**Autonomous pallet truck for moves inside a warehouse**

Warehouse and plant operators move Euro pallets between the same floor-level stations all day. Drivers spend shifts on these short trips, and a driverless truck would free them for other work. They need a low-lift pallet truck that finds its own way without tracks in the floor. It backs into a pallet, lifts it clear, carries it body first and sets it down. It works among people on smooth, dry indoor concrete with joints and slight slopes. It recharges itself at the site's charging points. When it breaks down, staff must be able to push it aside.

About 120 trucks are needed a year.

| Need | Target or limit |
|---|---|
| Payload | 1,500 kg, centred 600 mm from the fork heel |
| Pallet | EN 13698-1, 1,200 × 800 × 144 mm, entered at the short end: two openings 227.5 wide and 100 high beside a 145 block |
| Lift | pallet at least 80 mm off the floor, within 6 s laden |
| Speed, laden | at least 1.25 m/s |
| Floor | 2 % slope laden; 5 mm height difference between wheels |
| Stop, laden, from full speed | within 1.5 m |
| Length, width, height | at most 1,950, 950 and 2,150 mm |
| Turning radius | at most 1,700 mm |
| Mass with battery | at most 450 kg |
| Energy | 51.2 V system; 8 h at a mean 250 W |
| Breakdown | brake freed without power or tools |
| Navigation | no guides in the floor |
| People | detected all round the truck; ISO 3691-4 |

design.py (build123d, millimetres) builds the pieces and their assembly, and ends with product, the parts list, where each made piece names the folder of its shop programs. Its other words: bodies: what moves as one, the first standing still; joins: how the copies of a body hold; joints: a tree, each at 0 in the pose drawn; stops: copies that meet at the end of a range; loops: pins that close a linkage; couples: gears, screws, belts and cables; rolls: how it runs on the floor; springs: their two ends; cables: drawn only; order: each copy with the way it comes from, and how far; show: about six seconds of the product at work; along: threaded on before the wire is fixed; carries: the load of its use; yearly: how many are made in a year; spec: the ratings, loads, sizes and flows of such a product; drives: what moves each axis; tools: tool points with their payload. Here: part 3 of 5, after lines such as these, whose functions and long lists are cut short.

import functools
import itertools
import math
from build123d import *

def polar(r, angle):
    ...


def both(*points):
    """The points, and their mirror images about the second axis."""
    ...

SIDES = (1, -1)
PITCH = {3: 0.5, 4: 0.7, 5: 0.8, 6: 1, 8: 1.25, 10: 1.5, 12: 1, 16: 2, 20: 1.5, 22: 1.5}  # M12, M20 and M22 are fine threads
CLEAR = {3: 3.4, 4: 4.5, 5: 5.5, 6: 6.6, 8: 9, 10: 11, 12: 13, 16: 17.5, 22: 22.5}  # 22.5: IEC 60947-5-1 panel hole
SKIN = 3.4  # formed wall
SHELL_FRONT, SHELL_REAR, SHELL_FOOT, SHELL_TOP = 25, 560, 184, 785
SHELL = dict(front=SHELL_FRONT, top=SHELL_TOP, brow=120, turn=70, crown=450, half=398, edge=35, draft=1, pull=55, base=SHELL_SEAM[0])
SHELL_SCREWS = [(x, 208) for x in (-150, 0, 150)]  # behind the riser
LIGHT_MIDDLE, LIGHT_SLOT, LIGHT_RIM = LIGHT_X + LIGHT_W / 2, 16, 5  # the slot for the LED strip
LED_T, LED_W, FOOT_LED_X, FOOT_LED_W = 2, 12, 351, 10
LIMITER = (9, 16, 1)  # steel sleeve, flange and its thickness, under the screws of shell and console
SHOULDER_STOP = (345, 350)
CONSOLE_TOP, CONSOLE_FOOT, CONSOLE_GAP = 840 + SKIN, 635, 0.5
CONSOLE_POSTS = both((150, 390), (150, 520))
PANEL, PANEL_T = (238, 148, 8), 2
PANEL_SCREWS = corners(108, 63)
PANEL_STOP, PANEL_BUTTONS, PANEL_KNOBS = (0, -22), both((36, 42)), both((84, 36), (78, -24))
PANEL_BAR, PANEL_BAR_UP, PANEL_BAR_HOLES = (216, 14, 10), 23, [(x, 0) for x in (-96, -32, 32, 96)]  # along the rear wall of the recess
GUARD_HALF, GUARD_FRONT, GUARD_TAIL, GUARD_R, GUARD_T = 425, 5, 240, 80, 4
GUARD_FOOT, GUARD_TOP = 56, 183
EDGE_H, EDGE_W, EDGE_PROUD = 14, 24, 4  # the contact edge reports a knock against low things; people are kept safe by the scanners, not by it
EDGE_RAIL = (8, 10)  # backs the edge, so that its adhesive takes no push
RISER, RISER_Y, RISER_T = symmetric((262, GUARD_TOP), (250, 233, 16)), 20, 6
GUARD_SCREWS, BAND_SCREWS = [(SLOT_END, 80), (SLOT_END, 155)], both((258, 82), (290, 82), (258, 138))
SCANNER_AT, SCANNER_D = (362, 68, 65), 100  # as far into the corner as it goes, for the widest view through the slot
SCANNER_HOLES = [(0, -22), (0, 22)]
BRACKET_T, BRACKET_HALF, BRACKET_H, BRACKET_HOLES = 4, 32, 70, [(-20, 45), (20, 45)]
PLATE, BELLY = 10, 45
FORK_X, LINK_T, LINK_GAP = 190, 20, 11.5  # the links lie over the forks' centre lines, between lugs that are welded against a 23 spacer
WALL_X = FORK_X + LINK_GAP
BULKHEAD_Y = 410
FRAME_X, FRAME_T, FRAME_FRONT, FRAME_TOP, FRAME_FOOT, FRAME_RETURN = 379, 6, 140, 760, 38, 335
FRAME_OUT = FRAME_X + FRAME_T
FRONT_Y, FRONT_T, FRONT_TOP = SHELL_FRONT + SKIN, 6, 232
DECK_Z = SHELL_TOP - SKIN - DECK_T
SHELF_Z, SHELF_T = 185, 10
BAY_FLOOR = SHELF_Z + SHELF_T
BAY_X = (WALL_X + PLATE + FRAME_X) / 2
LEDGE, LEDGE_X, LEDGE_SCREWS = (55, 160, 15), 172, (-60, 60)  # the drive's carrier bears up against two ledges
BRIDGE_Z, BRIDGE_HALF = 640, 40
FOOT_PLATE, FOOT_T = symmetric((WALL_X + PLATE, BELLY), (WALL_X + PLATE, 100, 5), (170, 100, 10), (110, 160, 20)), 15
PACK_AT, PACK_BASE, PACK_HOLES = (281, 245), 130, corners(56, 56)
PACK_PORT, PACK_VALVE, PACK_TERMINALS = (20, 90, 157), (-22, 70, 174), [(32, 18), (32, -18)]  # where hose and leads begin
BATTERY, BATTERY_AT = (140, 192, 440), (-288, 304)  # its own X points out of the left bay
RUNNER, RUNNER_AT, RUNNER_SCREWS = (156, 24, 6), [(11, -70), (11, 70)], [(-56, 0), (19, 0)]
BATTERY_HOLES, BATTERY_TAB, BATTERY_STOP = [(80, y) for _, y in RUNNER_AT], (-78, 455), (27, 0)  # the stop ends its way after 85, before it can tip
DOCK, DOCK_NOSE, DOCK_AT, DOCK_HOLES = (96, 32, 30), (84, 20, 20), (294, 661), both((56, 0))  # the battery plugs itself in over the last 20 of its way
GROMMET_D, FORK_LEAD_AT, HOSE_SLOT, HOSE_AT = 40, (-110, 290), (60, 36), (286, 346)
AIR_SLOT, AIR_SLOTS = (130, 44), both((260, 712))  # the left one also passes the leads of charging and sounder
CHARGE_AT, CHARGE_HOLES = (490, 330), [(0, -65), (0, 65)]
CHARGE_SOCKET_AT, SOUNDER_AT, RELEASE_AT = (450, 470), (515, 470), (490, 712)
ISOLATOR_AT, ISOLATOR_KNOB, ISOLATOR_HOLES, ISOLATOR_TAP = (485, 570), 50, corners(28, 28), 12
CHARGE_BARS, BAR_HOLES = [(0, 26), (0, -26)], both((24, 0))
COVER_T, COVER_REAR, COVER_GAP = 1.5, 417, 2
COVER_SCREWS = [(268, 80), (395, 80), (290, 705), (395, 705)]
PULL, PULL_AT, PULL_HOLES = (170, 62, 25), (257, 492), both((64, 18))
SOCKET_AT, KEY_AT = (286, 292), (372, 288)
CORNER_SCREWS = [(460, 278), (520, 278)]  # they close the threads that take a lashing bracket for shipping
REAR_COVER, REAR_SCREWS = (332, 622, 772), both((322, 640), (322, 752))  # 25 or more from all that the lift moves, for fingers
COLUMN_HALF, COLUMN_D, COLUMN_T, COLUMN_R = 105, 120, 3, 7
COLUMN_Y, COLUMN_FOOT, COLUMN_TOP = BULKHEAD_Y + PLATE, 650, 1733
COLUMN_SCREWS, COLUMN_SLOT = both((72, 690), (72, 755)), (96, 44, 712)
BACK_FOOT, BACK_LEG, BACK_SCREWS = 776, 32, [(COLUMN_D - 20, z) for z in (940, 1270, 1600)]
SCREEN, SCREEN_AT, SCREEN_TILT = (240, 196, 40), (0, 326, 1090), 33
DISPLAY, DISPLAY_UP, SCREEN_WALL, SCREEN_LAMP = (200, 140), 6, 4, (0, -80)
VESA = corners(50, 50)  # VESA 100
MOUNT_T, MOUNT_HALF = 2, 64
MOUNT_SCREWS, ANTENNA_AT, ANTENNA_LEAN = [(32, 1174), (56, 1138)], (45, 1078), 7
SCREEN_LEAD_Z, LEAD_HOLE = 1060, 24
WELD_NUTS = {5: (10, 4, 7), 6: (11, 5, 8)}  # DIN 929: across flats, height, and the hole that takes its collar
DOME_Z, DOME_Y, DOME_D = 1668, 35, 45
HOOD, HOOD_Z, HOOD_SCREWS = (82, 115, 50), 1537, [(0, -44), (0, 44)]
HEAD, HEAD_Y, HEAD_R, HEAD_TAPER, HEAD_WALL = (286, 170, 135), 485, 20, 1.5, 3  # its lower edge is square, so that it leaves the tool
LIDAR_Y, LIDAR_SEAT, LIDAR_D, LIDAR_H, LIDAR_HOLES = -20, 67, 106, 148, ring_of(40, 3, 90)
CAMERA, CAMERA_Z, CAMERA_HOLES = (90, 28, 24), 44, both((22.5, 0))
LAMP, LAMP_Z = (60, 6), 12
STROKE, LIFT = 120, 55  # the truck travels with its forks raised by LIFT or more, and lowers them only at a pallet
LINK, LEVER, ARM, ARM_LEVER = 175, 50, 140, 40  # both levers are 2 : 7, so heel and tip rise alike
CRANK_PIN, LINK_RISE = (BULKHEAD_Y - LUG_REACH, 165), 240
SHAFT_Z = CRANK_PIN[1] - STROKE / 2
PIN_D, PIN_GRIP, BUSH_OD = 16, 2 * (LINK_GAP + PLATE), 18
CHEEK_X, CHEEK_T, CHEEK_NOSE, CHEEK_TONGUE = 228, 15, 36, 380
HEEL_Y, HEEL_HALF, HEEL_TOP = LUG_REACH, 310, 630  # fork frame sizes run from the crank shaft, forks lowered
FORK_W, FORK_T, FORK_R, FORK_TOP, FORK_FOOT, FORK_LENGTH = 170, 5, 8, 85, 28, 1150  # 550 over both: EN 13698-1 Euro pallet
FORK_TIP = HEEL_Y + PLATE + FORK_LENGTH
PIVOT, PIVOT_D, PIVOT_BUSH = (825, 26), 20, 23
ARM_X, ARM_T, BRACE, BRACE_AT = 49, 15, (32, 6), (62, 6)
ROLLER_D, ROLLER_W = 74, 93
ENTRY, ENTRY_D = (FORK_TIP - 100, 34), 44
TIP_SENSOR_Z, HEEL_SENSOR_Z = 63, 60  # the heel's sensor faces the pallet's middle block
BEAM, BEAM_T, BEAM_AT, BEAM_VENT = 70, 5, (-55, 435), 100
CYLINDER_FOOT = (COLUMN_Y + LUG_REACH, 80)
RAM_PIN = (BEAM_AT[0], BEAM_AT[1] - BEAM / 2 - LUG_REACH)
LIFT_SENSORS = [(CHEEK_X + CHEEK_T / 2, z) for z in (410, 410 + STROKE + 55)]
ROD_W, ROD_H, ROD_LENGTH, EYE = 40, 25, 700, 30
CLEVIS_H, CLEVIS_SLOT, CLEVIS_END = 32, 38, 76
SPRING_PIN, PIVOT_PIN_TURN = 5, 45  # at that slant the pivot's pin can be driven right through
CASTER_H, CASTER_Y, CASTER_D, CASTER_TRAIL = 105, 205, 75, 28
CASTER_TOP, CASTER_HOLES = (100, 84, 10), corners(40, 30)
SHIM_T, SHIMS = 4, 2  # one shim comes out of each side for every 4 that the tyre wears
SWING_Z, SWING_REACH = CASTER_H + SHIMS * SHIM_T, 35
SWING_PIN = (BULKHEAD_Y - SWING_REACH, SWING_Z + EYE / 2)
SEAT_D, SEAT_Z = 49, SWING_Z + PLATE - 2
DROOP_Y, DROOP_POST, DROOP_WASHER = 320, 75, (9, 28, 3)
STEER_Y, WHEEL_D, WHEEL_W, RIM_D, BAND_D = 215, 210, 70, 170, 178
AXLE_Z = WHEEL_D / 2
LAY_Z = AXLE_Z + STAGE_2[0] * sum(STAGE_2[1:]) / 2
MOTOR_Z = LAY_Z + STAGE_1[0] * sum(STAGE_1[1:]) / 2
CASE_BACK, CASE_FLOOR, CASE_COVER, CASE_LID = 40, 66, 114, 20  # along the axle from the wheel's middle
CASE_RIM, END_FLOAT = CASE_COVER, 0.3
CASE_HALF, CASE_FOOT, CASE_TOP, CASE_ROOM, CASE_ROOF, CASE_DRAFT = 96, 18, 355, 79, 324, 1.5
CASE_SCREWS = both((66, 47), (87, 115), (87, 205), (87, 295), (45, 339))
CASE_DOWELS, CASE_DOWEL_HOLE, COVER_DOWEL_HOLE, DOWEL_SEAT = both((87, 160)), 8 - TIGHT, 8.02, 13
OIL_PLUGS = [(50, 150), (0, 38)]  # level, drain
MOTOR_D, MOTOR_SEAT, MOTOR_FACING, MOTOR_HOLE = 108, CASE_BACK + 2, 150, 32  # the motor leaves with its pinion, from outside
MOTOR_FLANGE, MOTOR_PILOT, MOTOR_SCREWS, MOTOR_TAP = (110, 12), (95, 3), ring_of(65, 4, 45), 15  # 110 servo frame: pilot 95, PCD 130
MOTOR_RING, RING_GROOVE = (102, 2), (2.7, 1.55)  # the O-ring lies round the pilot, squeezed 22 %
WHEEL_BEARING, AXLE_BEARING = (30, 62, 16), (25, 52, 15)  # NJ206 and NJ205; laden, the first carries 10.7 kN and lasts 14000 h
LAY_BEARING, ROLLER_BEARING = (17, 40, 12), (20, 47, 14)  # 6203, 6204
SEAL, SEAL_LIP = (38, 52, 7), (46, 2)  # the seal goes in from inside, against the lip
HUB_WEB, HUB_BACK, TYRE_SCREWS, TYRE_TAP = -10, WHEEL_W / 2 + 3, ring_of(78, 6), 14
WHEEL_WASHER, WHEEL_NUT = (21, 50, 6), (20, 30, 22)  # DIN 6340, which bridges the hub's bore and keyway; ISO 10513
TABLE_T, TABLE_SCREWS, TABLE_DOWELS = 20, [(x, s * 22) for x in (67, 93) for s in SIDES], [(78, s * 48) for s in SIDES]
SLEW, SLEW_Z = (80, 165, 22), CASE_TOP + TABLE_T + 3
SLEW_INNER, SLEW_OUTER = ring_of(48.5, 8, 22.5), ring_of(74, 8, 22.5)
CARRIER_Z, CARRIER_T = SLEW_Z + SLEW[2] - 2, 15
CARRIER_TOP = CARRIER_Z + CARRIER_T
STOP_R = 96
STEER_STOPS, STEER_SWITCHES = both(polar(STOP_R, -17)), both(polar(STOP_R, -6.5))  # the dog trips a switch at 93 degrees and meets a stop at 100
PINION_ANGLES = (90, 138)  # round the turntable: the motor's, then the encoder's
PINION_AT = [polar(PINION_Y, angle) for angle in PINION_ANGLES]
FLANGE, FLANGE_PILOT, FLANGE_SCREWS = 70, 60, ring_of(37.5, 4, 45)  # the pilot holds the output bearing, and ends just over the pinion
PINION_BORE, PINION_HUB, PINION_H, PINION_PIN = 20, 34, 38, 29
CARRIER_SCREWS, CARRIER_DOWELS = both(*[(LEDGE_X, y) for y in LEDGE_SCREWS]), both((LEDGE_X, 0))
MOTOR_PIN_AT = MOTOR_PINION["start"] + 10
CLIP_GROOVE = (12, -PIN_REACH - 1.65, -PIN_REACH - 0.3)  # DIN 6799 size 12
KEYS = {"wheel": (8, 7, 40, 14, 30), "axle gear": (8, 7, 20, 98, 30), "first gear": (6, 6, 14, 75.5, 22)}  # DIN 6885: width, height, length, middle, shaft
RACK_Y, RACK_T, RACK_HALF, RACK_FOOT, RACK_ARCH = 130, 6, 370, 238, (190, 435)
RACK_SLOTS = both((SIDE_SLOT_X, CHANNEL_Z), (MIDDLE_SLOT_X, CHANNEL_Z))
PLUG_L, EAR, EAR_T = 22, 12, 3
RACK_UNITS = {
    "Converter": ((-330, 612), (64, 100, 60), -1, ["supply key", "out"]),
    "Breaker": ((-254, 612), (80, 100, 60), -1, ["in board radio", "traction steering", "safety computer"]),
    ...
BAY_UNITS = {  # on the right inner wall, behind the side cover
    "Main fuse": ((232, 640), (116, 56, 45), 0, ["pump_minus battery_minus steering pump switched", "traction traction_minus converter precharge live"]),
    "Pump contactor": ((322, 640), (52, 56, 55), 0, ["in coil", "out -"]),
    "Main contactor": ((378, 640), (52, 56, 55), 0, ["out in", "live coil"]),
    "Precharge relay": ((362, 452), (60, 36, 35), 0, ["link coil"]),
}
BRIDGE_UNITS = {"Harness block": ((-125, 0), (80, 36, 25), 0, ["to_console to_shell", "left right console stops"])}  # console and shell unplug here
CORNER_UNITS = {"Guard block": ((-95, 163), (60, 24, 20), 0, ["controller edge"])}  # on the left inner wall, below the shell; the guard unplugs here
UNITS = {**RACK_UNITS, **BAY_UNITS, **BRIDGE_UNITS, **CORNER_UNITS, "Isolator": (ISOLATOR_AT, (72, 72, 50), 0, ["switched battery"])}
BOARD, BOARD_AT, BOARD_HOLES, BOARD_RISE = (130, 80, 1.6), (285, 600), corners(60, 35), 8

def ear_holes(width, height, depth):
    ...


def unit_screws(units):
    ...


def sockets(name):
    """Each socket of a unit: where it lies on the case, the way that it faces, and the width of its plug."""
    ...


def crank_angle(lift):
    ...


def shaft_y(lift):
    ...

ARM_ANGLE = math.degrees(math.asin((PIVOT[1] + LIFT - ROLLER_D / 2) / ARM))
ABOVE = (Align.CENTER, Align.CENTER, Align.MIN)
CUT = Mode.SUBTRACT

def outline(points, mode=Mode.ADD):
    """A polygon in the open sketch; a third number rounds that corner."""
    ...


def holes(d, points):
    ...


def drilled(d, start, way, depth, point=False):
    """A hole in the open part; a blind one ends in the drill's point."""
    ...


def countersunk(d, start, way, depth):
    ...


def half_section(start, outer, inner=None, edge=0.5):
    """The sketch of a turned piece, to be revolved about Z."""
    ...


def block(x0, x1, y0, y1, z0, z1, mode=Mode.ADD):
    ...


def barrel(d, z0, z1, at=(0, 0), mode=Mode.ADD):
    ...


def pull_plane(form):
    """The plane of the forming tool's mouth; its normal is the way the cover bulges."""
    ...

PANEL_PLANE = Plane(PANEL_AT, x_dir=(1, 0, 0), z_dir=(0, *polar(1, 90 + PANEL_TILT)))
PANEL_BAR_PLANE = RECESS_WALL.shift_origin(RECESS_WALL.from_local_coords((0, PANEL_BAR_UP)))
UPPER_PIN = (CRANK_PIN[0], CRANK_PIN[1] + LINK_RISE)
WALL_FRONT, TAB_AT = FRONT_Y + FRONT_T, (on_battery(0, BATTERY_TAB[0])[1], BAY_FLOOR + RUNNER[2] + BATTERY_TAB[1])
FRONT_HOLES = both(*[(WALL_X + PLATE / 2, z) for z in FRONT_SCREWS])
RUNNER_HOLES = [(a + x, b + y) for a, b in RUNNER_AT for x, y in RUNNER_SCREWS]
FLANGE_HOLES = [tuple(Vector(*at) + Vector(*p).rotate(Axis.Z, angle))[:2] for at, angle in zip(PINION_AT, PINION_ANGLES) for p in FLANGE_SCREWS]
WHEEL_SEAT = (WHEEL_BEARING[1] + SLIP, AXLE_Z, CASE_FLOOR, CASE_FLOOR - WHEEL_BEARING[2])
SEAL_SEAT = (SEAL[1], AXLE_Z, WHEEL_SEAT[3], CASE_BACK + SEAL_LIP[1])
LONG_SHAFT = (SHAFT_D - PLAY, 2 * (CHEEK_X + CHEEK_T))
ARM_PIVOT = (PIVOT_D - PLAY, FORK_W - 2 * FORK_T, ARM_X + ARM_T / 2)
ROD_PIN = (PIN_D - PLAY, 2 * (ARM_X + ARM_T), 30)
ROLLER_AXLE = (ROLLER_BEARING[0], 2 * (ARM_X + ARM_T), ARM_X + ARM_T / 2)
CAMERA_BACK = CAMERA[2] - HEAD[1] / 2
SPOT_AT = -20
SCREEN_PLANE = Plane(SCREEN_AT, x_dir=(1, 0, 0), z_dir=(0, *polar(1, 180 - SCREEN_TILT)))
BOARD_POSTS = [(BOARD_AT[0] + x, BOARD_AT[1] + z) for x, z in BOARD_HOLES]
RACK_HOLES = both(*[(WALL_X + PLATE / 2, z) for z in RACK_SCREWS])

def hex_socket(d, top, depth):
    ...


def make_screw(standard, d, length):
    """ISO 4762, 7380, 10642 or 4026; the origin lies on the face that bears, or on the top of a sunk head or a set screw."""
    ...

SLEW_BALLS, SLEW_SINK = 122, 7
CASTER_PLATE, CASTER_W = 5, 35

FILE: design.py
def make_power_pack():
    with BuildPart() as pack:
        with BuildSketch():
            RectangleRounded(PACK_BASE, PACK_BASE, 8)
            holes(CLEAR[6], PACK_HOLES)
        extrude(amount=6)
        revolve(half_section(6, [(104, 130)], edge=3), Axis.Z)  # tank
        block(-45, 45, -45, 45, 130, 185)  # valve block
        revolve(half_section(185, [(112, 345), (90, 360)], edge=3), Axis.Z)  # motor
        for at, way, d, reach in (((PACK_VALVE[0], 45), (0, 1), 34, 45), ((45, 0), (1, 0), 18, 22),  # lowering valve, relief valve
                                  ((45, 28), (1, 0), 22, 14),  # the flow regulator holds the lowering to 25 mm/s at any load
                                  ((PACK_PORT[0], 45), (0, 1), 19, PACK_PORT[1] - 45)):  # G1/4 port with the hose's ferrule
            with Locations(Plane((*at, PACK_PORT[2]), z_dir=(*way, 0))):
                Cylinder(d / 2, reach, align=ABOVE)
        for p in PACK_TERMINALS:
            barrel(12, 360, 375, p)
    return pack.part


def keyed_plug(at, way, size):
    """A plug in its socket; one corner is cut off, so it goes in one way only."""
    r = size / 2
    with BuildSketch(Plane(at, x_dir=(1, 0, 0), z_dir=way), mode=Mode.PRIVATE) as section:
        Polygon((-r, -r), (r, -r), (r, r / 2), (r / 2, r), (-r, r), align=None)
    extrude(section.sketch, amount=PLUG_L)


TAB_FACE, DOCK_FLANGE = WALL_X + PLATE + BATTERY_AT[0], 4


def dock_nose(play):
    """The section of the dock's nose; one corner is cut off as its key."""
    x, y = DOCK_NOSE[0] / 2 + play, DOCK_NOSE[1] / 2 + play
    with BuildSketch(mode=Mode.PRIVATE) as section:
        Polygon((-x, -y), (x, -y), (x, y - 6), (x - 6, y), (-x, y), align=None)
    return section.sketch


def make_battery_dock():
    """All five leads are crimped into it; its nose floats by 2 and finds the battery's socket."""
    length, height, depth = DOCK
    with BuildPart() as dock:
        with BuildSketch():
            RectangleRounded(length + 32, height, 4)
            holes(CLEAR[6], DOCK_HOLES)
        extrude(amount=DOCK_FLANGE)
        with BuildSketch():
            RectangleRounded(length, height, 4)
        extrude(amount=depth)
        extrude(dock_nose(0), amount=depth + DOCK_NOSE[2])
        chamfer(dock.edges().group_by(Axis.Z)[-1], 2)
    return dock.part


def make_battery():
    width, depth, height = BATTERY
    with BuildPart() as battery:
        with BuildSketch():
            RectangleRounded(width, depth, 6)
        extrude(amount=height)
        block(0, width / 2 + 19, -depth / 2 + 15, depth / 2 - 15, 0, 4)
        for p in BATTERY_HOLES:
            barrel(CLEAR[6], 0, 4, p, CUT)
        block(TAB_FACE, TAB_FACE + 8, BATTERY_TAB[0] - 12, BATTERY_TAB[0] + 12, height - 20, BATTERY_TAB[1] + 12)
        drilled(CLEAR[6], (TAB_FACE, *BATTERY_TAB), (1, 0, 0), 8)
        block(-width / 2, 8 - width / 2, -15, 15, -4, 0)  # meets the stop
        block(width / 2 - 25, width / 2, -50, 50, 35, 65, CUT)  # the low grip that draws it out
        block(width / 2 - 25, width / 2 - 5, -50, 50, 65, 85, CUT)
        block(20, 40, -60, 60, height, height + 32)  # the handle that carries it
        block(20, 40, -48, 48, height, height + 22, CUT)
        x, y, z = TAB_FACE + DOCK[2], BATTERY_AT[1] - DOCK_AT[0], DOCK_AT[1] - BAY_FLOOR - RUNNER[2]
        block(x, x + 40, y - DOCK[0] / 2, y + DOCK[0] / 2, height, z + DOCK[1] / 2)  # its one socket faces the dock
        extrude(Plane.YZ.offset(x) * Pos(y, z) * dock_nose(0.1), amount=DOCK_NOSE[2] + 1, mode=CUT)
    return battery.part


def make_unit(name):
    """A cased electric unit with mounting ears, and a plug in each socket."""
    _, (width, height, depth), side, _ = UNITS[name]
    with BuildPart() as unit:
        with BuildSketch():
            RectangleRounded(width, height + 2 * EAR, 4)
            holes(CLEAR[4], ear_holes(width, height, depth))
        extrude(amount=EAR_T)
        with BuildSketch():
            RectangleRounded(width, height, 4)
        extrude(amount=depth)
        if side:
            with BuildSketch(Plane.XY.offset(depth)):  # cooling ribs
                with GridLocations(10, 0, int(width // 10) - 1, 1):
                    Rectangle(6, height - 20)
            extrude(amount=-6, mode=CUT)
        for plug in sockets(name).values():
            keyed_plug(*plug)
    return unit.part

def make_isolator():
    """It sits behind the left frame, and its handle stands outside."""
    width, height, depth = UNITS["Isolator"][1]
    with BuildPart() as switch:
        with BuildSketch():
            RectangleRounded(width, height, 6)
        extrude(amount=depth)
        barrel(ISOLATOR_KNOB, -FRAME_T - 3, 0)
        with BuildSketch(Plane.XY.offset(-FRAME_T - 3)):
            SlotOverall(ISOLATOR_KNOB - 2, 14)
        extrude(amount=-18)
        for p in ISOLATOR_HOLES:
            barrel(5, 0, ISOLATOR_TAP, p, CUT)
        for plug in sockets("Isolator").values():
            keyed_plug(*plug)
    return switch.part


def make_scanner():
    with BuildPart() as scanner:
        with BuildSketch(Plane.XZ):
            r = SCANNER_D / 2
            outline([(0, 0), (r, 0), (r, 28, 3), (r - 14, 31), (r - 6, 70), (r - 6, 80, 4), (0, 80)])
        revolve(axis=Axis.Z)
        for p in SCANNER_HOLES:
            barrel(5, 0, 9, p, CUT)
    return scanner.part


def make_lidar():
    r, window_z = LIDAR_D / 2, 82
    with BuildPart() as lidar:
        with BuildSketch(Plane.XZ):
            outline([(0, 0), (r, 0), (r, window_z), (r - 3, window_z + 2), (r - 3, LIDAR_H - 14), (60, LIDAR_H - 13), (60, LIDAR_H - 4, 3), (r - 10, LIDAR_H), (0, LIDAR_H)])
        revolve(axis=Axis.Z)
        for p in LIDAR_HOLES:
            barrel(5, 0, 9, p, CUT)
        for angle, z in itertools.product((235, 305), (18, 44)):  # status windows
            drilled(6, (*polar(r, angle), z), (*polar(-1, angle), 0), 1.5)
    return lidar.part


def make_depth_camera():
    """Its back lies at z = 0."""
    width, height, depth = CAMERA
    with BuildPart() as camera:
        with BuildSketch():
            SlotOverall(width, height)
        extrude(amount=depth + 3)
        with BuildSketch(Plane.XY.offset(depth + 1)):
            SlotOverall(width - 8, height - 8)
        extrude(amount=2, mode=CUT)
        for p in CAMERA_HOLES:
            barrel(3, 0, 5, p, CUT)
    return camera.part


def make_camera_glass():
    with BuildPart() as glass:
        with BuildSketch(Plane.XY.offset(CAMERA[2] + 1)):
            SlotOverall(CAMERA[0] - 8, CAMERA[1] - 8)
            holes(9, [(x, 0) for x in (-28, 10, 28)])
        extrude(amount=1.5)
    return glass.part


def make_status_lamp():
    with BuildPart() as lamp:
        with BuildSketch():
            SlotOverall(*LAMP)
        extrude(amount=-3.5)
    return lamp.part


def make_screen_lamp():
    with BuildPart() as lamp:
        revolve(half_section(-9, [(5.1, 0.5)]), Axis.Z)
    return lamp.part


def make_dome_camera():
    with BuildPart() as dome:
        with BuildSketch(Plane.XZ):
            outline([(0, -8), (6, -8), (6, 0), (DOME_D / 2 - 5, 0), (DOME_D / 2 - 5, 4), (DOME_D / 2, 8, 6), (DOME_D / 2, 38, 16), (5, 38), (5, 36), (0, 36)])
        revolve(axis=Axis.Z)
    return dome.part


def make_hood_camera():
    with BuildPart() as camera:
        revolve(half_section(8, [(30, HOOD[2] - 8)], edge=2), Axis.Z)
        barrel(14, HOOD[2] - 10, HOOD[2] - 8, mode=CUT)
    return camera.part


def make_touch_panel():
    with BuildPart() as panel:
        with BuildSketch(Plane.XY.offset(-1)):
            with Locations((0, DISPLAY_UP)):
                RectangleRounded(*DISPLAY, 3)
        extrude(amount=1 + SCREEN_WALL - SCREEN[2])
        for p in VESA:
            barrel(4, SCREEN_WALL - SCREEN[2], SCREEN_WALL - SCREEN[2] + 9, p, CUT)
    return panel.part


def make_antenna():
    """Its stem points along -Z; the whip rises along +Y."""
    with BuildPart() as antenna:
        barrel(12, -10, 0)
        revolve(half_section(0, [(18, 8), (14, 32)], edge=1), Axis.Z)
        with Locations(Plane((0, 0, 23), z_dir=(0, *polar(1, ANTENNA_LEAN)))):
            with Locations((0, 0, -12)):
                Cone(8.5, 6, 188, align=ABOVE)
        fillet(antenna.edges().sort_by(Axis.Y)[-1], 3)
    return antenna.part


DEVICE_STEM, SIDE_STEM = 36, 45  # with contacts and plug


@functools.cache
def make_operator(head, height, stem=DEVICE_STEM):
    """A compact 22 mm panel device; its contacts lie in the M22 barrel."""
    with BuildPart() as operator:
        with BuildSketch(Plane.XZ):
            neck = [(14, 0), (14, 0.45 * height), (head / 2, 0.5 * height)] if head > 30 else [(head / 2, 0)]
            outline([(0, -stem), (11, -stem), (11, 0), *neck, (head / 2, height, min(5, height / 3)), (0, height)])
        revolve(axis=Axis.Z)
    return operator.part


def make_selector(stem=DEVICE_STEM):
    with BuildPart() as knob:
        add(make_operator(29, 6, stem))
        with BuildSketch(Plane.XY.offset(6)):
            SlotOverall(24, 7)
        extrude(amount=9)
    return knob.part


def make_brake_release():
    """Pulled and twisted, its T-handle holds the traction brake open."""
    with BuildPart() as handle:
        add(make_operator(29, 4, SIDE_STEM))
        barrel(8, 4, 24)
        with BuildSketch(Plane.XY.offset(24)):
            SlotOverall(64, 16)
        extrude(amount=12)
        fillet(handle.edges().group_by(Axis.Z)[-1], 4)
    return handle.part


def make_stop_collar():
    with BuildPart() as collar:
        with BuildSketch(Plane.XZ):
            outline([(CLEAR[22] / 2, 0), (26, 0), (26, 4), (21, 10), (CLEAR[22] / 2, 10)])
        revolve(axis=Axis.Z)
    return collar.part


def make_ring_nut():
    with BuildPart() as nut:
        with BuildSketch():
            RegularPolygon(15, 8)
            holes(22, [(0, 0)])
        extrude(amount=-8)
    return nut.part


def make_limiter():
    sleeve, flange, thick = LIMITER
    with BuildPart() as limiter:
        barrel(flange, 0, thick)
        barrel(sleeve, -SKIN, 0)
        barrel(6.4, -SKIN, thick, mode=CUT)
    return limiter.part


def make_grommet(length, width, wall):
    """A round or oval snap bushing; its barb springs out behind the wall."""
    layers = ((width / 10, 0, 2, 0), (0, 0, -wall - 0.1, 0), (0.5, -wall - 0.1, -3, 19), (-1.2, 2, -wall - 6, 0))  # growth, level, height, taper
    with BuildPart() as grommet:
        for grow, z, height, taper in layers:
            with BuildSketch(Plane.XY.offset(z)):
                more = 2 * grow - 0.2
                SlotOverall(length + more, width + more) if length > width else Circle((width + more) / 2)
            extrude(amount=height, taper=taper, mode=CUT if grow < 0 else Mode.ADD)
    return grommet.part


def make_door_pull():
    width, height, depth = PULL
    with BuildPart() as pull:
        with BuildSketch():
            RectangleRounded(width, height, 5)
        extrude(amount=depth, taper=4)
        fillet(pull.edges().group_by(Axis.Z)[-1], 2.5)
        block(12 - width / 2, width / 2 - 12, -height, 6, 0, depth - 5, CUT)
        for p in PULL_HOLES:
            barrel(5, 0, 12, p, CUT)
    return pull.part


BAR_SCREWS = [(a + x, b + y) for a, b in CHARGE_BARS for x, y in BAR_HOLES]


def make_charge_plate():
    with BuildPart() as plate:
        with BuildSketch():
            RectangleRounded(90, 156, 8)
            holes(CLEAR[6], CHARGE_HOLES)
        extrude(amount=12)
        for p in BAR_SCREWS:
            barrel(5, 3, 12, p, CUT)
    return plate.part


def make_charge_contact():
    with BuildPart() as bar:
        block(-38, 38, -16, 16, 12, 18)
        for p in BAR_HOLES:
            countersunk(5, (*p, 18), (0, 0, -1), 6)
    return bar.part


def make_insert(d, length):
    with BuildPart() as insert:
        barrel(d + 1, -length, 0)
        barrel(d, -length, 0, mode=CUT)
    return insert.part


def make_oil_plug():
    with BuildPart() as plug:
        barrel(17, 0, 4)
        barrel(12, -12, 0)
        hex_socket(7, 4, 6)
    return plug.part


# ================================================================ where every copy stands
X, Y, Z = Vector(1, 0, 0), Vector(0, 1, 0), Vector(0, 0, 1)


def across(x, y=0, z=0):
    """A piece's Z runs across the truck, its X toward the fork tips."""
    return Plane((x, y, z), x_dir=Y, z_dir=X).location


def facing(x, y, z):
    """A piece's Z points to the truck's front, its X across."""
    return Plane((x, y, z), x_dir=X, z_dir=-Y).location


def outward(side, x, y=0, z=0):
    """A piece's Z points away from the middle, its Y up."""
    return Plane((side * x, y, z), x_dir=Y * side, z_dir=X * side).location


def spots(frame, points, z=0, flip=False):
    return [frame * Pos(*p, z) * (FLIP if flip else Pos()) for p in points]


FLIP, HERE = Rot(180, 0, 0), Pos()
CROSS = Rot(-90, 0, 0)  # a spring pin along the frame's Y
FORKS = Pos(0, shaft_y(LIFT), LIFT)
CRANK = FORKS * Pos(0, 0, SHAFT_Z) * Rot(crank_angle(LIFT), 0, 0)
LINKS = [Pos(0, 0, LINK_RISE) * CRANK * across(s * FORK_X) for s in SIDES]
CRANKS = [CRANK * across(s * FORK_X) for s in SIDES]
TINES = [FORKS * Pos(s * FORK_X, 0, 0) for s in SIDES]
ARMS = [tine * Pos(0, *PIVOT) * Rot(-ARM_ANGLE, 0, 0) * across(0) for tine in TINES]
PIVOTS = [arm * Rot(0, 0, PIVOT_PIN_TURN) for arm in ARMS]
ROLLERS = [arm * Pos(ARM, 0, 0) for arm in ARMS]
ROD_ENDS = [((crank * Pos(0, -LEVER, 0)).position, (arm * Pos(0, ARM_LEVER, 0)).position) for crank, arm in zip(CRANKS, ARMS)]
ROD_SPAN = (ROD_ENDS[0][1] - ROD_ENDS[0][0]).length
RODS = [Plane(a, x_dir=b - a, z_dir=X).location for a, b in ROD_ENDS]
ALONG_ROD = lambda at: [rod * Pos(at, 0, 0) * Rot(0, 90, 0) for rod in RODS]
ROD_START = ROD_SPAN - EYE / 2 - ROD_LENGTH
RAM_AT = (FORKS * Pos(0, *RAM_PIN)).position
RAM_WAY = (RAM_AT - Vector(0, *CYLINDER_FOOT)).normalized()
STEER = Pos(0, STEER_Y, 0)
GEARBOX = STEER * across(0)
ON_AXLE, ON_LAYSHAFT, ON_ROTOR = (STEER * across(0, 0, z) * Rot(0, 0, 90) for z in (AXLE_Z, LAY_Z, MOTOR_Z))
ON_MOTOR = STEER * across(0, 0, MOTOR_Z)
PINIONS = [STEER * Pos(*at, 0) * Rot(0, 0, angle) for at, angle in zip(PINION_AT, PINION_ANGLES)]
GEARMOTOR_ON, ENCODER_ON = (p * Pos(0, 0, CARRIER_TOP) for p in PINIONS)
CASTERS = [Pos(s * BAY_X, CASTER_Y, 0) for s in SIDES]
SWINGS = [across(s * BAY_X, *SWING_PIN) for s in SIDES]
DROOPS = [Pos(s * BAY_X, DROOP_Y, SHELF_Z) * FLIP for s in SIDES]
EYES = [rod * Pos(ROD_SPAN, 0, 0) for rod in RODS] + SWINGS
SCANNERS = [Pos(s * SCANNER_AT[0], *SCANNER_AT[1:]) * Rot(0, 0, 90 - 90 * s) for s in SIDES]
RACK = facing(0, RACK_Y - RACK_T, 0)
BAY_WALL, BRIDGE = outward(1, WALL_X + PLATE), STEER * Pos(0, 0, BRIDGE_Z + PLATE)
MOUNTS = ((RACK, RACK_UNITS), (BAY_WALL, BAY_UNITS), (BRIDGE, BRIDGE_UNITS), (outward(-1, WALL_X + PLATE), CORNER_UNITS))
DOCK_ON, ISOLATOR_ON = outward(-1, WALL_X + PLATE, *DOCK_AT), across(-FRAME_X, *ISOLATOR_AT)
PACK, BATTERY_ON = Pos(*PACK_AT, BAY_FLOOR), Pos(*BATTERY_AT, BAY_FLOOR + RUNNER[2]) * Rot(0, 0, 180)
COLUMN = Pos(0, COLUMN_Y, 0)
IN_COLUMN = lambda z: facing(0, COLUMN_Y + COLUMN_T, z) * FLIP
HEAD_ON = Pos(0, HEAD_Y, COLUMN_TOP)
CAMERA_ON = HEAD_ON * facing(0, CAMERA_BACK, CAMERA_Z)
HOOD_ON, SCREEN_ON, PANEL_ON = facing(0, COLUMN_Y, HOOD_Z), SCREEN_PLANE.location, PANEL_PLANE.location
CHARGE_ON = outward(-1, FRAME_OUT, *CHARGE_AT)
STOPS = [(PANEL_ON * Pos(*PANEL_STOP, PANEL_T), PANEL_T + SKIN), *[(Pos(*p, SHELL_TOP), SKIN) for p in both(SHOULDER_STOP)]]
SIDE_DEVICES = [*[(outward(1, FRAME_OUT + COVER_T, *p), COVER_T) for p in (KEY_AT, SOCKET_AT)],
                *[(outward(-1, FRAME_OUT, *p), FRAME_T) for p in (SOUNDER_AT, CHARGE_SOCKET_AT, RELEASE_AT)]]
PANEL_BAR_ON = PANEL_BAR_PLANE.location
PIN_AXES = [  # the middle of each link pin; its head lies toward the frame's +Z
    *[outward(s, FORK_X, *p) for p in (CRANK_PIN, UPPER_PIN) for s in SIDES],
    *[FORKS * outward(s, FORK_X, 0, SHAFT_Z + LINK_RISE) for s in SIDES],
    across(0, *CYLINDER_FOOT), across(*RAM_AT),
    *[outward(-s, -FORK_X, a.Y, a.Z) for s, (a, _) in zip(SIDES, ROD_ENDS)],
    *[FORKS * outward(s, FORK_X, *ENTRY) for s in SIDES],
]
CLIP_WAYS = [Z, Z, -Z, -Z, -Z, -Z, Z, Z, Y, Y, Z, Z]  # the way that each pin's clip is pushed on
LUG_X = LINK_GAP + PLATE / 2
BUSHED = [*[c * Pos(*p, 0) for c in CRANKS for p in ((-LINK, 0), (0, -LEVER))], *[k * Pos(x, 0, 0) for k in LINKS for x in (-LINK, 0)]]


def on_cover(points, x):
    return [outward(s, x, y, z) for s in SIDES for y, z in points]


def either_end(frames, at, inward=False):
    """Two copies on each frame's Z axis, standing on the planes `at` from its middle."""
    return [frame * turn * Pos(0, 0, at) * (FLIP if inward else HERE) for frame in frames for turn in (HERE, FLIP)]


AT = {
    # chassis
    "Bulkhead": [facing(0, COLUMN_Y, 0)],
    "Grommet": [*spots(facing(0, BULKHEAD_Y, 0), [FORK_LEAD_AT]), BRIDGE], "Hose grommet": spots(facing(0, BULKHEAD_Y, 0), [HOSE_AT]),
    "Charge grommet": spots(facing(0, BULKHEAD_Y, 0), AIR_SLOTS[1:]),
    "Foot plate": [facing(0, COLUMN_Y + FOOT_T, 0)],
    "Foot lug": [across(s * LUG_X, *CYLINDER_FOOT) * Rot(0, 0, 180) for s in SIDES],
    "Inner wall": [across(WALL_X), across(-WALL_X - PLATE)],
    "Front plate": [facing(0, WALL_FRONT, 0)], "Front screw": spots(facing(0, FRONT_Y + 0.2, 0), FRONT_HOLES),
    "Drive ledge": [STEER * Rot(0, 0, 90 - 90 * s) * Pos(LEDGE_X, 0, CARRIER_TOP) for s in SIDES],
    "Bay shelf": [Pos(s * BAY_X, 0, SHELF_Z) for s in SIDES],
    "Right frame": [HERE], "Left frame": [HERE],
    "Top deck": [Pos(0, 0, DECK_Z)],
    "Drive bridge": [STEER * Pos(0, 0, BRIDGE_Z)],
    "Link lug": [
        *[across(s * (FORK_X - LUG_X), *p) for p in (CRANK_PIN, UPPER_PIN) for s in SIDES],
        *[FORKS * across(s * FORK_X + k * LUG_X, 0, SHAFT_Z + LINK_RISE) for s in SIDES for k in SIDES],
        *[FORKS * across(s * LUG_X, *RAM_PIN) * Rot(0, 0, 90) for s in SIDES],
    ],
    # sprung castors
    "Caster lug": [swing * Pos(0, 0, s * (ARM_X + ARM_T / 2)) for swing in SWINGS for s in SIDES],
    "Caster arm": [c * Pos(0, 0, SWING_Z) for c in CASTERS], "Caster shim": [c * Pos(0, 0, CASTER_H + k * SHIM_T) for c in CASTERS for k in range(SHIMS)],
    "Spring post": [c * Pos(0, 0, SHELF_Z) for c in CASTERS], "Wheel spring": [c * Pos(0, 0, SEAT_Z) for c in CASTERS],
    "Droop post": DROOPS, "Droop washer": [at * Pos(0, 0, DROOP_POST) for at in DROOPS],
    "Droop screw": [at * Pos(0, 0, DROOP_POST + DROOP_WASHER[2]) for at in DROOPS],
    "Caster plate": CASTERS, "Caster fork": CASTERS,
    "Caster wheel": [c * across(0, CASTER_TRAIL, CASTER_D / 2) for c in CASTERS],
    "Caster screw": [at for c in CASTERS for at in spots(c, CASTER_HOLES, CASTER_H - CASTER_PLATE, True)],
    # steering
    "Drive carrier": [STEER * Pos(0, 0, CARRIER_Z)],
    "Carrier screw": spots(STEER, CARRIER_SCREWS, CARRIER_Z, True), "Carrier dowel": spots(STEER, CARRIER_DOWELS, CARRIER_TOP - 12),
    "Slewing inner ring": [STEER * Pos(0, 0, SLEW_Z)], "Slewing outer ring": [STEER * Pos(0, 0, SLEW_Z)],
    "Inner ring screw": spots(STEER, SLEW_INNER, SLEW_Z + SLEW[2] - SLEW_SINK), "Outer ring screw": spots(STEER, SLEW_OUTER, CARRIER_TOP),
    "Turntable": [STEER * Pos(0, 0, CASE_TOP)],
    "Turntable screw": spots(STEER, TABLE_SCREWS, CASE_TOP + TABLE_T - 0.2), "Turntable dowel": spots(STEER, TABLE_DOWELS, CASE_TOP - 12),
    "Steering dog": spots(STEER, [(0, STOP_R)], CASE_TOP + TABLE_T), "Steering stop": spots(STEER, STEER_STOPS, CARRIER_TOP - 36),
    "Steering switch": spots(STEER, STEER_SWITCHES, CASE_TOP + TABLE_T + 10),
    "Steering gearmotor": [GEARMOTOR_ON], "Steering shaft": [GEARMOTOR_ON], "Steering encoder": [ENCODER_ON], "Encoder shaft": [ENCODER_ON],
    "Flange screw": spots(STEER, FLANGE_HOLES, CARRIER_Z, True),
    "Steering pinion": [p * Pos(0, 0, CASE_TOP) for p in PINIONS], "Pinion pin": [p * Pos(0, 0, CASE_TOP + PINION_PIN) * CROSS for p in PINIONS],
    # traction
    "Gear case": [GEARBOX], "Case cover": [GEARBOX * Pos(0, 0, CASE_COVER)],
    "Case screw": spots(GEARBOX, CASE_SCREWS, CASE_COVER + CASE_LID), "Case dowel": spots(GEARBOX, CASE_DOWELS, CASE_RIM - 12),
    "Oil plug": spots(GEARBOX, OIL_PLUGS, CASE_COVER + CASE_LID),
    "Motor stator": [ON_MOTOR], "Motor rotor": [ON_ROTOR], "Motor brake": [ON_MOTOR], "Motor encoder": [ON_MOTOR],
    "Motor screw": spots(ON_MOTOR, MOTOR_SCREWS, MOTOR_SEAT - MOTOR_FLANGE[1], True),
    "Motor ring": [ON_MOTOR * Pos(0, 0, MOTOR_SEAT + RING_GROOVE[1] - MOTOR_RING[1] / 2)],
    "Motor pinion": [ON_ROTOR], "Motor pin": [ON_ROTOR * Pos(0, 0, MOTOR_PIN_AT) * CROSS],
    "Layshaft": [ON_LAYSHAFT], "First gear": [ON_LAYSHAFT], "First gear key": [ON_LAYSHAFT],
    "Drive axle": [ON_AXLE], "Axle gear": [ON_AXLE], "Axle gear key": [ON_AXLE], "Wheel key": [ON_AXLE],
    "Seal sleeve": [ON_AXLE], "Wheel hub": [ON_AXLE], "Tyre": [ON_AXLE], "Tyre band": [ON_AXLE],
    "Tyre washer": spots(ON_AXLE, TYRE_SCREWS, -WHEEL_W / 2, True), "Tyre screw": spots(ON_AXLE, TYRE_SCREWS, -WHEEL_W / 2 - 2, True),
    "Axle seal": [ON_AXLE * Pos(0, 0, SEAL_SEAT[3])],
    "Wheel washer": [ON_AXLE * Pos(0, 0, HUB_WEB) * FLIP], "Wheel nut": [ON_AXLE * Pos(0, 0, HUB_WEB - WHEEL_WASHER[2]) * FLIP],
    **{f"{name} bearing {ring}": [ON_AXLE * Pos(0, 0, z)] for name, z in (("Wheel", WHEEL_SEAT[3]), ("Axle", CASE_COVER)) for ring in ("inner", "outer")},
    **{f"Layshaft bearing {ring}": [ON_LAYSHAFT * Pos(0, 0, z) for z in (CASE_FLOOR - LAY_BEARING[2], CASE_COVER)] for ring in ("inner", "outer")},
    # fork frame
    "Fork": TINES, "Fork nose": TINES,
    "Pivot block": [t * across(s * (FORK_W / 2 - FORK_T - ARM_T / 2), *PIVOT) for t in TINES for s in SIDES],
    "Pivot bush": either_end([t * across(0, *PIVOT) for t in TINES], FORK_W / 2 - FORK_T - ARM_T),
    "Entry lug": [t * across(s * LUG_X, *ENTRY) * Rot(0, 0, 90) for t in TINES for s in SIDES],
    "Entry roller": [t * across(0, *ENTRY) for t in TINES],
    "Heel plate": [FORKS * facing(0, HEEL_Y + PLATE, 0)],
    "Cheek": [FORKS * across(s * (CHEEK_X + CHEEK_T / 2)) for s in SIDES],
    "Sole plate": [FORKS * Pos(0, 0, FORK_FOOT)],
    "Web bar": [t * across(s * (FORK_W / 2 - FORK_T - ARM_T / 2), 0, FORK_FOOT) for t in TINES for s in SIDES],
    "Lift beam": [FORKS * across(0, *BEAM_AT)],
    "Long shaft": [FORKS * across(0, 0, SHAFT_Z)],
    "Shaft screw": [FORKS * facing(s * (CHEEK_X + CHEEK_T / 2), -LONG_SHAFT[0] / 2 - 20, SHAFT_Z) for s in SIDES],
    "Pallet sensor": [*[t * facing(0, FORK_TIP - 1, TIP_SENSOR_Z) for t in TINES], FORKS * facing(0, HEEL_Y + PLATE - 1, HEEL_SENSOR_Z)],
    # linkage
    "Crank tube": [CRANK * across(0)], "Crank plate": CRANKS, "Upper link": LINKS,
    "Shaft bush": either_end([CRANK * across(0)], CHEEK_X - 1, True),
    "Link bush": either_end(BUSHED, LINK_T / 2) + either_end([arm * Pos(0, ARM_LEVER, 0) for arm in ARMS] + SWINGS, ARM_X, True),
    "Link pin": [axis * Pos(0, 0, PIN_GRIP / 2) for axis in PIN_AXES],
    "Pin shim": [axis * Pos(0, 0, -PIN_GRIP / 2) * FLIP for axis in PIN_AXES],
    "Pin clip": [Plane(axis.position, x_dir=way, z_dir=axis.z_axis.direction).offset(PIN_GRIP / 2 + CLIP_GROOVE[1] + 0.025).location
                 for axis, way in zip(PIN_AXES, CLIP_WAYS)],
    "Clevis": RODS, "Rod nut": ALONG_ROD(CLEVIS_END), "Push rod": ALONG_ROD(ROD_START),
    "Rod stud": [at * FLIP for at in ALONG_ROD(ROD_START)], "Rod eye": EYES,
    "Rod pin": EYES, "Eye pin": [eye * Pos(0, 0, ROD_PIN[2]) * CROSS for eye in EYES],
    "Arm plate": [arm * Pos(0, 0, s * (ARM_X + ARM_T / 2)) for arm in ARMS for s in SIDES], "Arm tube": [arm * Pos(*BRACE_AT) for arm in ARMS],
    "Arm pivot": PIVOTS, "Pivot pin": [pivot * Pos(0, 0, ARM_PIVOT[2]) * CROSS for pivot in PIVOTS],
    "Load roller": ROLLERS, "Roller axle": ROLLERS, "Axle pin": [r * Pos(0, 0, ROLLER_AXLE[2]) * CROSS for r in ROLLERS],
    **{f"Roller bearing {ring}": either_end(ROLLERS, ROLLER_W / 2, True) for ring in ("inner", "outer")},
    "Roller shim": either_end(ROLLERS, ROLLER_W / 2),
    "Cylinder barrel": [Plane((0, *CYLINDER_FOOT), x_dir=X, z_dir=RAM_WAY).location], "Cylinder ram": [Plane(RAM_AT, x_dir=X, z_dir=RAM_WAY).location],
    "Lift switch": [facing(x, COLUMN_Y + 6, z) for x, z in LIFT_SENSORS],  # 2.4 from the cheek at either end of the stroke
    "Sensor nut": [*spots(STEER, STEER_SWITCHES, CARRIER_TOP), *[facing(x, BULKHEAD_Y, z) for x, z in LIFT_SENSORS],
                   *[t * facing(0, FORK_TIP - FORK_T, TIP_SENSOR_Z) for t in TINES], FORKS * facing(0, HEEL_Y, HEEL_SENSOR_Z)],
    "Power pack": [PACK], "Pack screw": spots(PACK, PACK_HOLES, 6),
    # electrics
    "Battery": [BATTERY_ON], "Battery screw": spots(BATTERY_ON, BATTERY_HOLES, 4), "Tab screw": [outward(-1, WALL_X + PLATE + 8, *TAB_AT)],
    "Battery runner": spots(BATTERY_ON, RUNNER_AT, -RUNNER[2]), "Runner screw": spots(BATTERY_ON, RUNNER_HOLES, -0.2),
    "Battery stop": spots(BATTERY_ON, [BATTERY_STOP], -RUNNER[2]),
    "Battery dock": [DOCK_ON], "Dock screw": spots(DOCK_ON, DOCK_HOLES, DOCK_FLANGE),
    "Isolator": [ISOLATOR_ON], "Isolator screw": spots(ISOLATOR_ON, ISOLATOR_HOLES, -FRAME_T, True),
    "Electrics plate": [facing(0, RACK_Y, 0)], "Plate screw": spots(RACK, RACK_HOLES), "Plate grommet": spots(RACK, RACK_SLOTS),
    "Unit screw": [at for frame, units in MOUNTS for at in spots(frame, unit_screws(units), EAR_T)],
    **{name: spots(frame, [unit[0]]) for frame, units in MOUNTS for name, unit in units.items()},
    "Board post": spots(RACK, BOARD_POSTS), "Interface board": spots(RACK, [BOARD_AT], BOARD_RISE), "Board screw": spots(RACK, BOARD_POSTS, BOARD_RISE + BOARD[2]),
    "Scanner bracket": SCANNERS, "Safety scanner": SCANNERS,
    "Scanner screw": [at for f in SCANNERS for at in spots(f, SCANNER_HOLES, -BRACKET_T, True)],
    "Bracket screw": on_cover([(SCANNER_AT[1] + y, SCANNER_AT[2] + z) for y, z in BRACKET_HOLES], WALL_X + PLATE + BRACKET_T),
    "Charge plate": [CHARGE_ON], "Charge contact": spots(CHARGE_ON, CHARGE_BARS), "Charge screw": spots(CHARGE_ON, CHARGE_HOLES, 12),
    "Contact screw": spots(CHARGE_ON, BAR_SCREWS, 17.8),
    # covers
    "Shell": [HERE], "Right lens": [pull_plane(SHELL).location], "Left lens": [pull_plane(SHELL).location],
    "LED strip": [Pos(s * LIGHT_MIDDLE, 0, 0) for s in SIDES], "Foot LED": [Pos(s * FOOT_LED_X, 0, 0) for s in SIDES],
    "Shell screw": [facing(x, SHELL_FRONT - LIMITER[2], z) for x, z in SHELL_SCREWS],
    "Limiter": [facing(x, SHELL_FRONT, z) for x, z in SHELL_SCREWS] + spots(HERE, CONSOLE_POSTS, CONSOLE_TOP),
    "Console": [HERE], "Console post": spots(HERE, CONSOLE_POSTS, SHELL_TOP), "Console screw": spots(HERE, CONSOLE_POSTS, CONSOLE_TOP + LIMITER[2]),
    "Control panel": [PANEL_ON], "Panel screw": spots(PANEL_ON, PANEL_SCREWS, PANEL_T),
    "Panel bar": [PANEL_BAR_ON * Pos(0, 0, PANEL_BAR[2] / 2)], "Bar screw": spots(PANEL_BAR_ON, PANEL_BAR_HOLES, PANEL_BAR[2]),
    "Panel nut": spots(PANEL_ON, PANEL_SCREWS, -SKIN, True) + spots(PANEL_BAR_ON, PANEL_BAR_HOLES, -SKIN, True),
    "Stop collar": [at for at, _ in STOPS], "Stop button": [at * Pos(0, 0, 10) for at, _ in STOPS],
    "Push button": spots(PANEL_ON, PANEL_BUTTONS, PANEL_T), "Selector": spots(PANEL_ON, PANEL_KNOBS, PANEL_T),
    "Ring nut": [at * Pos(0, 0, -wall) for at, wall in STOPS] + spots(PANEL_ON, PANEL_BUTTONS + PANEL_KNOBS, -SKIN) + [at * Pos(0, 0, -wall) for at, wall in SIDE_DEVICES],
    "Side cover": [across(FRAME_OUT)], "Battery cover": [across(-FRAME_OUT - COVER_T)], "Cover screw": on_cover(COVER_SCREWS, FRAME_OUT + COVER_T),
    "Door pull": on_cover([PULL_AT], FRAME_OUT + COVER_T),
    "Pull screw": [at * FLIP for at in on_cover([(PULL_AT[0] + y, PULL_AT[1] + z) for y, z in PULL_HOLES], FRAME_OUT)],
    **{name: [at] for name, (at, _) in zip(("Key switch", "Service socket", "Sounder", "Charge socket", "Brake release"), SIDE_DEVICES)},
    "Corner screw": spots(outward(1, FRAME_OUT), CORNER_SCREWS),

    "Rear post": [facing(x, COLUMN_Y, z) * FLIP for x, z in REAR_SCREWS], "Rear cover": [facing(0, COLUMN_Y + COLUMN_D + COVER_T, 0)],
    "Rear screw": [facing(x, COLUMN_Y + COLUMN_D + COVER_T, z) * FLIP for x, z in REAR_SCREWS],
    "Guard band": [HERE], "Guard rim": [Pos(0, 0, GUARD_FOOT), Pos(0, 0, GUARD_TOP - GUARD_T)], "Guard face": [facing(0, GUARD_FRONT, 0)],
    "Guard riser": [facing(0, RISER_Y, 0)], "Guard spacer": on_cover(GUARD_SCREWS, FRAME_OUT), "Guard screw": on_cover(GUARD_SCREWS, GUARD_HALF),
    "Band screw": spots(facing(0, GUARD_FRONT, 0), BAND_SCREWS), "Edge rail": [Pos(0, 0, GUARD_FOOT - EDGE_RAIL[1])],
    "Contact edge": [Pos(0, 0, GUARD_FOOT - EDGE_H)],
    # column
    "Column": [COLUMN], "Column back": [COLUMN], "Column cap": [HEAD_ON],
    "Column screw": [facing(x, COLUMN_Y + COLUMN_T, z) * FLIP for x, z in COLUMN_SCREWS],
    "Back screw": [COLUMN * at for at in on_cover(BACK_SCREWS, COLUMN_HALF)],
    "Back nut": [COLUMN * at * FLIP for at in on_cover(BACK_SCREWS, COLUMN_HALF - 2 * COLUMN_T)],
    "Mount nut": [COLUMN * at * FLIP for at in on_cover(MOUNT_SCREWS, COLUMN_HALF - COLUMN_T)],
    "Stem nut": [IN_COLUMN(DOME_Z), *[COLUMN * at * FLIP for at in on_cover([(DOME_Y, DOME_Z), ANTENNA_AT], COLUMN_HALF - COLUMN_T)]],
    "Column grommet": [facing(0, BULKHEAD_Y, COLUMN_SLOT[2])], "Lead grommet": [IN_COLUMN(SCREEN_LEAD_Z), IN_COLUMN(HOOD_Z)],
    "Screen bracket": [SCREEN_ON], "Screen housing": [SCREEN_ON], "Touch panel": [SCREEN_ON], "Screen screw": spots(SCREEN_ON, VESA, -SCREEN[2] - MOUNT_T, True),
    "Screen lamp": spots(SCREEN_ON, [SCREEN_LAMP]),
    "Mount screw": [COLUMN * at for at in on_cover(MOUNT_SCREWS, COLUMN_HALF + MOUNT_T)],
    "Antenna": [COLUMN * at for at in on_cover([ANTENNA_AT], COLUMN_HALF + MOUNT_T)],
    "Dome camera": [facing(0, COLUMN_Y, DOME_Z), *on_cover([(COLUMN_Y + DOME_Y, DOME_Z)], COLUMN_HALF)],
    "Camera hood": [HOOD_ON], "Hood camera": spots(HOOD_ON, [(0, SPOT_AT)]),
    "Hood insert": spots(HOOD_ON, HOOD_SCREWS, 0, True), "Hood screw": spots(HOOD_ON, HOOD_SCREWS, -COLUMN_T, True),
    "Head": [HEAD_ON], "Lidar stand": [HEAD_ON], "Lamp grommet": [HEAD_ON * facing(0, CAMERA_BACK, LAMP_Z + 6)],
    "Lidar": spots(HEAD_ON, [(0, LIDAR_Y)], LIDAR_SEAT), "Lidar screw": spots(HEAD_ON * Pos(0, LIDAR_Y, 0), LIDAR_HOLES, LIDAR_SEAT - HEAD_WALL - COLUMN_T, True),
    "Depth camera": [CAMERA_ON], "Camera glass": [CAMERA_ON], "Camera screw": spots(CAMERA_ON, CAMERA_HOLES, -COLUMN_T, True),
    "Status lamp": [HEAD_ON * facing(0, -HEAD[1] / 2, LAMP_Z)],
}

SCREWS = {  # all go in with medium threadlocker
    "Caster screw": ("ISO4762", 8, 25), "Droop screw": ("ISO4762", 8, 16), "Carrier screw": ("ISO4762", 10, 30), "Front screw": ("ISO10642", 5, 16),
    "Tab screw": ("ISO4762", 6, 16), "Runner screw": ("ISO10642", 5, 14), "Battery stop": ("ISO4762", 5, 10), "Bar screw": ("ISO7380", 4, 20),
    "Band screw": ("ISO7380", 5, 8), "Corner screw": ("ISO7380", 6, 8), "Dock screw": ("ISO4762", 6, 12), "Isolator screw": ("ISO7380", 5, 16),
    "Inner ring screw": ("ISO4762", 6, 30), "Outer ring screw": ("ISO4762", 6, 25), "Turntable screw": ("ISO10642", 10, 35), "Steering dog": ("ISO4762", 8, 16),
    "Flange screw": ("ISO4762", 5, 25), "Case screw": ("ISO4762", 6, 35), "Motor screw": ("ISO4762", 8, 25), "Shaft screw": ("ISO4026", 6, 20),
    "Pack screw": ("ISO4762", 6, 16), "Battery screw": ("ISO4762", 6, 20), "Plate screw": ("ISO4762", 5, 16), "Unit screw": ("ISO4762", 4, 10),
    "Board screw": ("ISO4762", 3, 6), "Scanner screw": ("ISO4762", 5, 10), "Bracket screw": ("ISO4762", 8, 12), "Charge screw": ("ISO7380", 6, 20),
    "Shell screw": ("ISO7380", 6, 12), "Console screw": ("ISO7380", 6, 12), "Panel screw": ("ISO7380", 4, 12), "Cover screw": ("ISO7380", 6, 8),
    "Pull screw": ("ISO7380", 5, 12), "Rear screw": ("ISO7380", 6, 8), "Guard screw": ("ISO7380", 8, 20), "Column screw": ("ISO4762", 10, 16),
    "Back screw": ("ISO7380", 5, 10), "Screen screw": ("ISO7380", 4, 12), "Mount screw": ("ISO7380", 6, 10), "Hood screw": ("ISO4762", 4, 8),
    "Lidar screw": ("ISO4762", 5, 12), "Camera screw": ("ISO4762", 3, 6), "Contact screw": ("ISO10642", 5, 14), "Tyre screw": ("ISO4762", 6, 14),
}


def copies(name, piece=None):
    """Every copy of a piece, in its place; a screw is found by its name."""
    piece = piece or make_screw(*SCREWS[name])
    return [place * piece for place in AT[name]]


# ================================================================ words for the product's description
BLACK, DARK, ZINC, STEEL, BRONZE = "#1d1e20 paint", "#202124 plastic", "zinc steel", "steel", "bronze"
S235, S355, CASE_STEEL, ALLOY, SHAFTING = "mild steel S235", "structural steel S355", "case-hardening steel 16MnCr5", "alloy steel 42CrMo4", "hardened shaft steel"
MADE = {
    (S235, BLACK): ["Bulkhead", "Inner wall", "Front plate", "Spring post", "Bay shelf", "Right frame", "Left frame", "Top deck", "Guard band", "Guard rim",
                    "Guard face", "Guard riser", "Guard spacer", "Edge rail", "Column back", "Column cap", "Lidar stand", "Scanner bracket"],
    (S355, BLACK): ["Foot plate", "Foot lug", "Drive bridge", "Drive ledge", "Caster lug", "Column", "Link lug", "Fork", "Fork nose",
                    "Pivot block", "Entry lug", "Heel plate", "Cheek", "Sole plate", "Web bar", "Lift beam"],
    (S355, "#55585c paint"): ["Crank tube", "Crank plate", "Upper link", "Arm plate", "Arm tube", "Drive carrier", "Case cover", "Wheel hub"],
    (S355, ZINC): ["Clevis", "Rod stud", "Push rod", "Rod eye", "Caster arm", "Caster shim"],
    ("steel DC01", BLACK): ["Side cover", "Battery cover", "Rear cover", "Screen bracket"],
    (CASE_STEEL, STEEL): ["Motor pinion", "Layshaft", "First gear", "Axle gear", "Steering pinion", "Seal sleeve"],
    (ALLOY, STEEL): ["Drive axle", "Turntable", "Link pin", "Long shaft", "Arm pivot"],
    (SHAFTING, STEEL): ["Rod pin", "Roller axle"],
    ("cast iron", "#55585c paint"): ["Gear case"], ("spring steel", "#c8a018 paint"): ["Wheel spring"],
    ("acetal (POM)", "white plastic"): ["Entry roller", "Battery runner"], ("FR4", "green plastic"): ["Interface board"],
    ("aluminium 5052-H32", "aluminium"): ["Electrics plate"], ("aluminium 5052-H32", "#2c2d30 paint"): ["Control panel"],
    ("aluminium 6061-T6", "#2c2d30 paint"): ["Panel bar"],
    ("ABS", "#a4a6a8 paint"): ["Shell"], ("ABS", DARK): ["Console", "Head"],
    ("PA12", BLACK): ["Camera hood"], ("PA12", "#303134 paint"): ["Screen housing"], ("acrylic", "#5ff0f8 plastic"): ["Right lens", "Left lens"],
}


def thread(d, start, end, male=False):
    return {"male": male, "d": d, "pitch": PITCH[d], "from": list(start), "to": list(end)}


def taps(d, points, z0, z1):
    return [thread(d, (*p, z0), (*p, z1)) for p in points]


def stem(d, z0, z1):
    return [thread(d, (0, 0, z0), (0, 0, z1), male=True)]


def bought(name, finish, grams, threads=()):
    return {"bought": name, "finish": finish, "grams": grams, **({"threads": threads} if threads else {})}


MOTOR = "servo motor 48 V 1500 W 3000 rpm, 110 frame, with shaft seal, encoder, safety encoder and 8 Nm spring brake 24 V 1.05 A with cable release"
SLEWING = "sealed crossed roller slewing bearing 80 x 165 x 22"
GEARMOTOR = "servo gearmotor 48 V 200 W with planetary reducer 40:1 on tapered roller bearings, 3200 N radial"
ENCODER = "absolute multiturn safety encoder 24 V, two channels, on a bearing block"
CASTER, CYLINDER = "swivel castor 75 x 35, polyurethane, 300 kg", "single-acting hydraulic cylinder 40/28 x 120, 16 MPa, with seals, wiper and hose-burst valve"
CHARGER, DEPTH_CAMERA = "charging contact plate 60 V 50 A", "stereo depth camera USB 5 V 3 W"
TYRE = "press-on polyurethane tyre 210 x 70 on a 170 steel band"
BOUGHT = {
    "Motor stator": bought(MOTOR, "#25272a paint", 5600), "Motor rotor": bought(MOTOR, STEEL, 2300),
    "Motor brake": bought(MOTOR, ZINC, 1900), "Motor encoder": bought(MOTOR, DARK, 120),
    "Slewing inner ring": bought(SLEWING, STEEL, 1050), "Slewing outer ring": bought(SLEWING, STEEL, 1570, taps(6, SLEW_OUTER, SLEW[2], 0)),
    "Steering gearmotor": bought(GEARMOTOR, "#25272a paint", 2800, taps(5, FLANGE_SCREWS, 0, 13)), "Steering shaft": bought(GEARMOTOR, STEEL, 210),
    "Steering encoder": bought(ENCODER, "aluminium", 620, taps(5, FLANGE_SCREWS, 0, 13)), "Encoder shaft": bought(ENCODER, STEEL, 210),
    "Caster plate": bought(CASTER, ZINC, 600), "Caster fork": bought(CASTER, ZINC, 650), "Caster wheel": bought(CASTER, "#26262a plastic", 480),
    "Cylinder barrel": bought(CYLINDER, "#25272a paint", 1900), "Cylinder ram": bought(CYLINDER, "chrome", 1500),
    "Power pack": bought("hydraulic power pack 48 V 800 W, 1 cm3 gear pump, 0.7 l tank, check and relief valves, 24 V lowering valve with hand override, "
                         "pressure-compensated lowering flow regulator 1.9 l/min", "#3a4c66 paint", 9500),
    "Tyre": {**bought(TYRE, "#b3401e plastic", 780), "material": "TPU"},
    "Tyre band": bought(TYRE, STEEL, 1200), "Tyre washer": bought("large washer ISO 7094 6.6 x 22 x 2", ZINC, 5), "Motor ring": {"bought": "ORING %dx%d" % MOTOR_RING},
    "Load roller": bought("polyurethane load roller 74 x 93 on a steel core, for 6204 bearings", "#8c1f1a plastic", 1150),
    **{f"{name} bearing {ring}": {"bought": f"BEARING {size}"} for name, size in (("Layshaft", 6203), ("Roller", 6204)) for ring in ("inner", "outer")},
    **{f"{name} bearing {ring}": bought(f"cylindrical roller bearing {kind}, %d x %d x %d" % size, STEEL, grams)
       for name, kind, size, weights in (("Wheel", "NJ206", WHEEL_BEARING, (65, 140)), ("Axle", "NJ205", AXLE_BEARING, (45, 95)))
       for ring, grams in zip(("inner", "outer"), weights)},
    "Axle seal": {**bought("lip seal DIN 3760 %d x %d x %d" % SEAL, "black rubber", 14), "material": "rubber NBR"},
    "Link bush": bought("flanged PTFE-lined bronze bush 16/18 x 10", BRONZE, 6), "Pivot bush": bought("PTFE-lined bronze bush 20/23 x 15", BRONZE, 13),
    "Shaft bush": bought("PTFE-lined bronze bush 30/34 x 30", BRONZE, 52),
    **{name: bought(f"spring pin ISO 8752 5 x {length}", "blackened steel", 3) for name,
       length in (("Pinion pin", 32), ("Motor pin", 24), ("Eye pin", 28), ("Pivot pin", 36), ("Axle pin", 36))},
    **{f"{name.capitalize()} key": bought("parallel key DIN 6885 A %d x %d x %d" % size[:3], STEEL, round(math.prod(size[:3]) * 0.007)) for name, size in KEYS.items()},
    "Turntable dowel": {"bought": "ISO2338 8x24"}, "Carrier dowel": {"bought": "ISO2338 8x24"},
    "Case dowel": bought("hardened dowel ISO 8734 8 x 24", STEEL, 9), "Steering stop": bought("hardened dowel ISO 8734 10 x 36", STEEL, 22),
    "Droop washer": bought("large washer ISO 7094 9 x 28 x 3", ZINC, 13), "Limiter": bought("flanged compression limiter M6", "blackened steel", 2),
    **{name: bought(f"nylon snap bushing for a {hole} hole", DARK, grams) for name, hole, grams in (
        ("Grommet", "40", 4), ("Lamp grommet", "10", 1), ("Lead grommet", "24", 2), ("Plate grommet", "110 x 56", 9), ("Column grommet", "96 x 44", 9),
        ("Charge grommet", "130 x 44", 10), ("Hose grommet", "60 x 36", 5))},
    **{name: {**bought(f"weld nut DIN 929 M{d}", BLACK, grams, taps(d, [(0, 0)], -0.7, WELD_NUTS[d][1])), "material": S235}
       for name, d, grams in (("Back nut", 5, 2), ("Mount nut", 6, 3))},
    "Panel nut": {"bought": "ISO10511 M4"}, "Pin clip": {"bought": "DIN6799 12"},
    "Wheel washer": bought("hardened heavy washer DIN 6340 21 x 50 x 6", ZINC, 76),
    "Wheel nut": bought("all-metal lock nut ISO 10513 M20 x 1.5", ZINC, 76, taps(20, [(0, 0)], 0, WHEEL_NUT[2])),
    "Rod nut": bought("thin lock nut ISO 8675 M22 x 1.5", ZINC, 42, taps(22, [(0, 0)], 0, 11)),
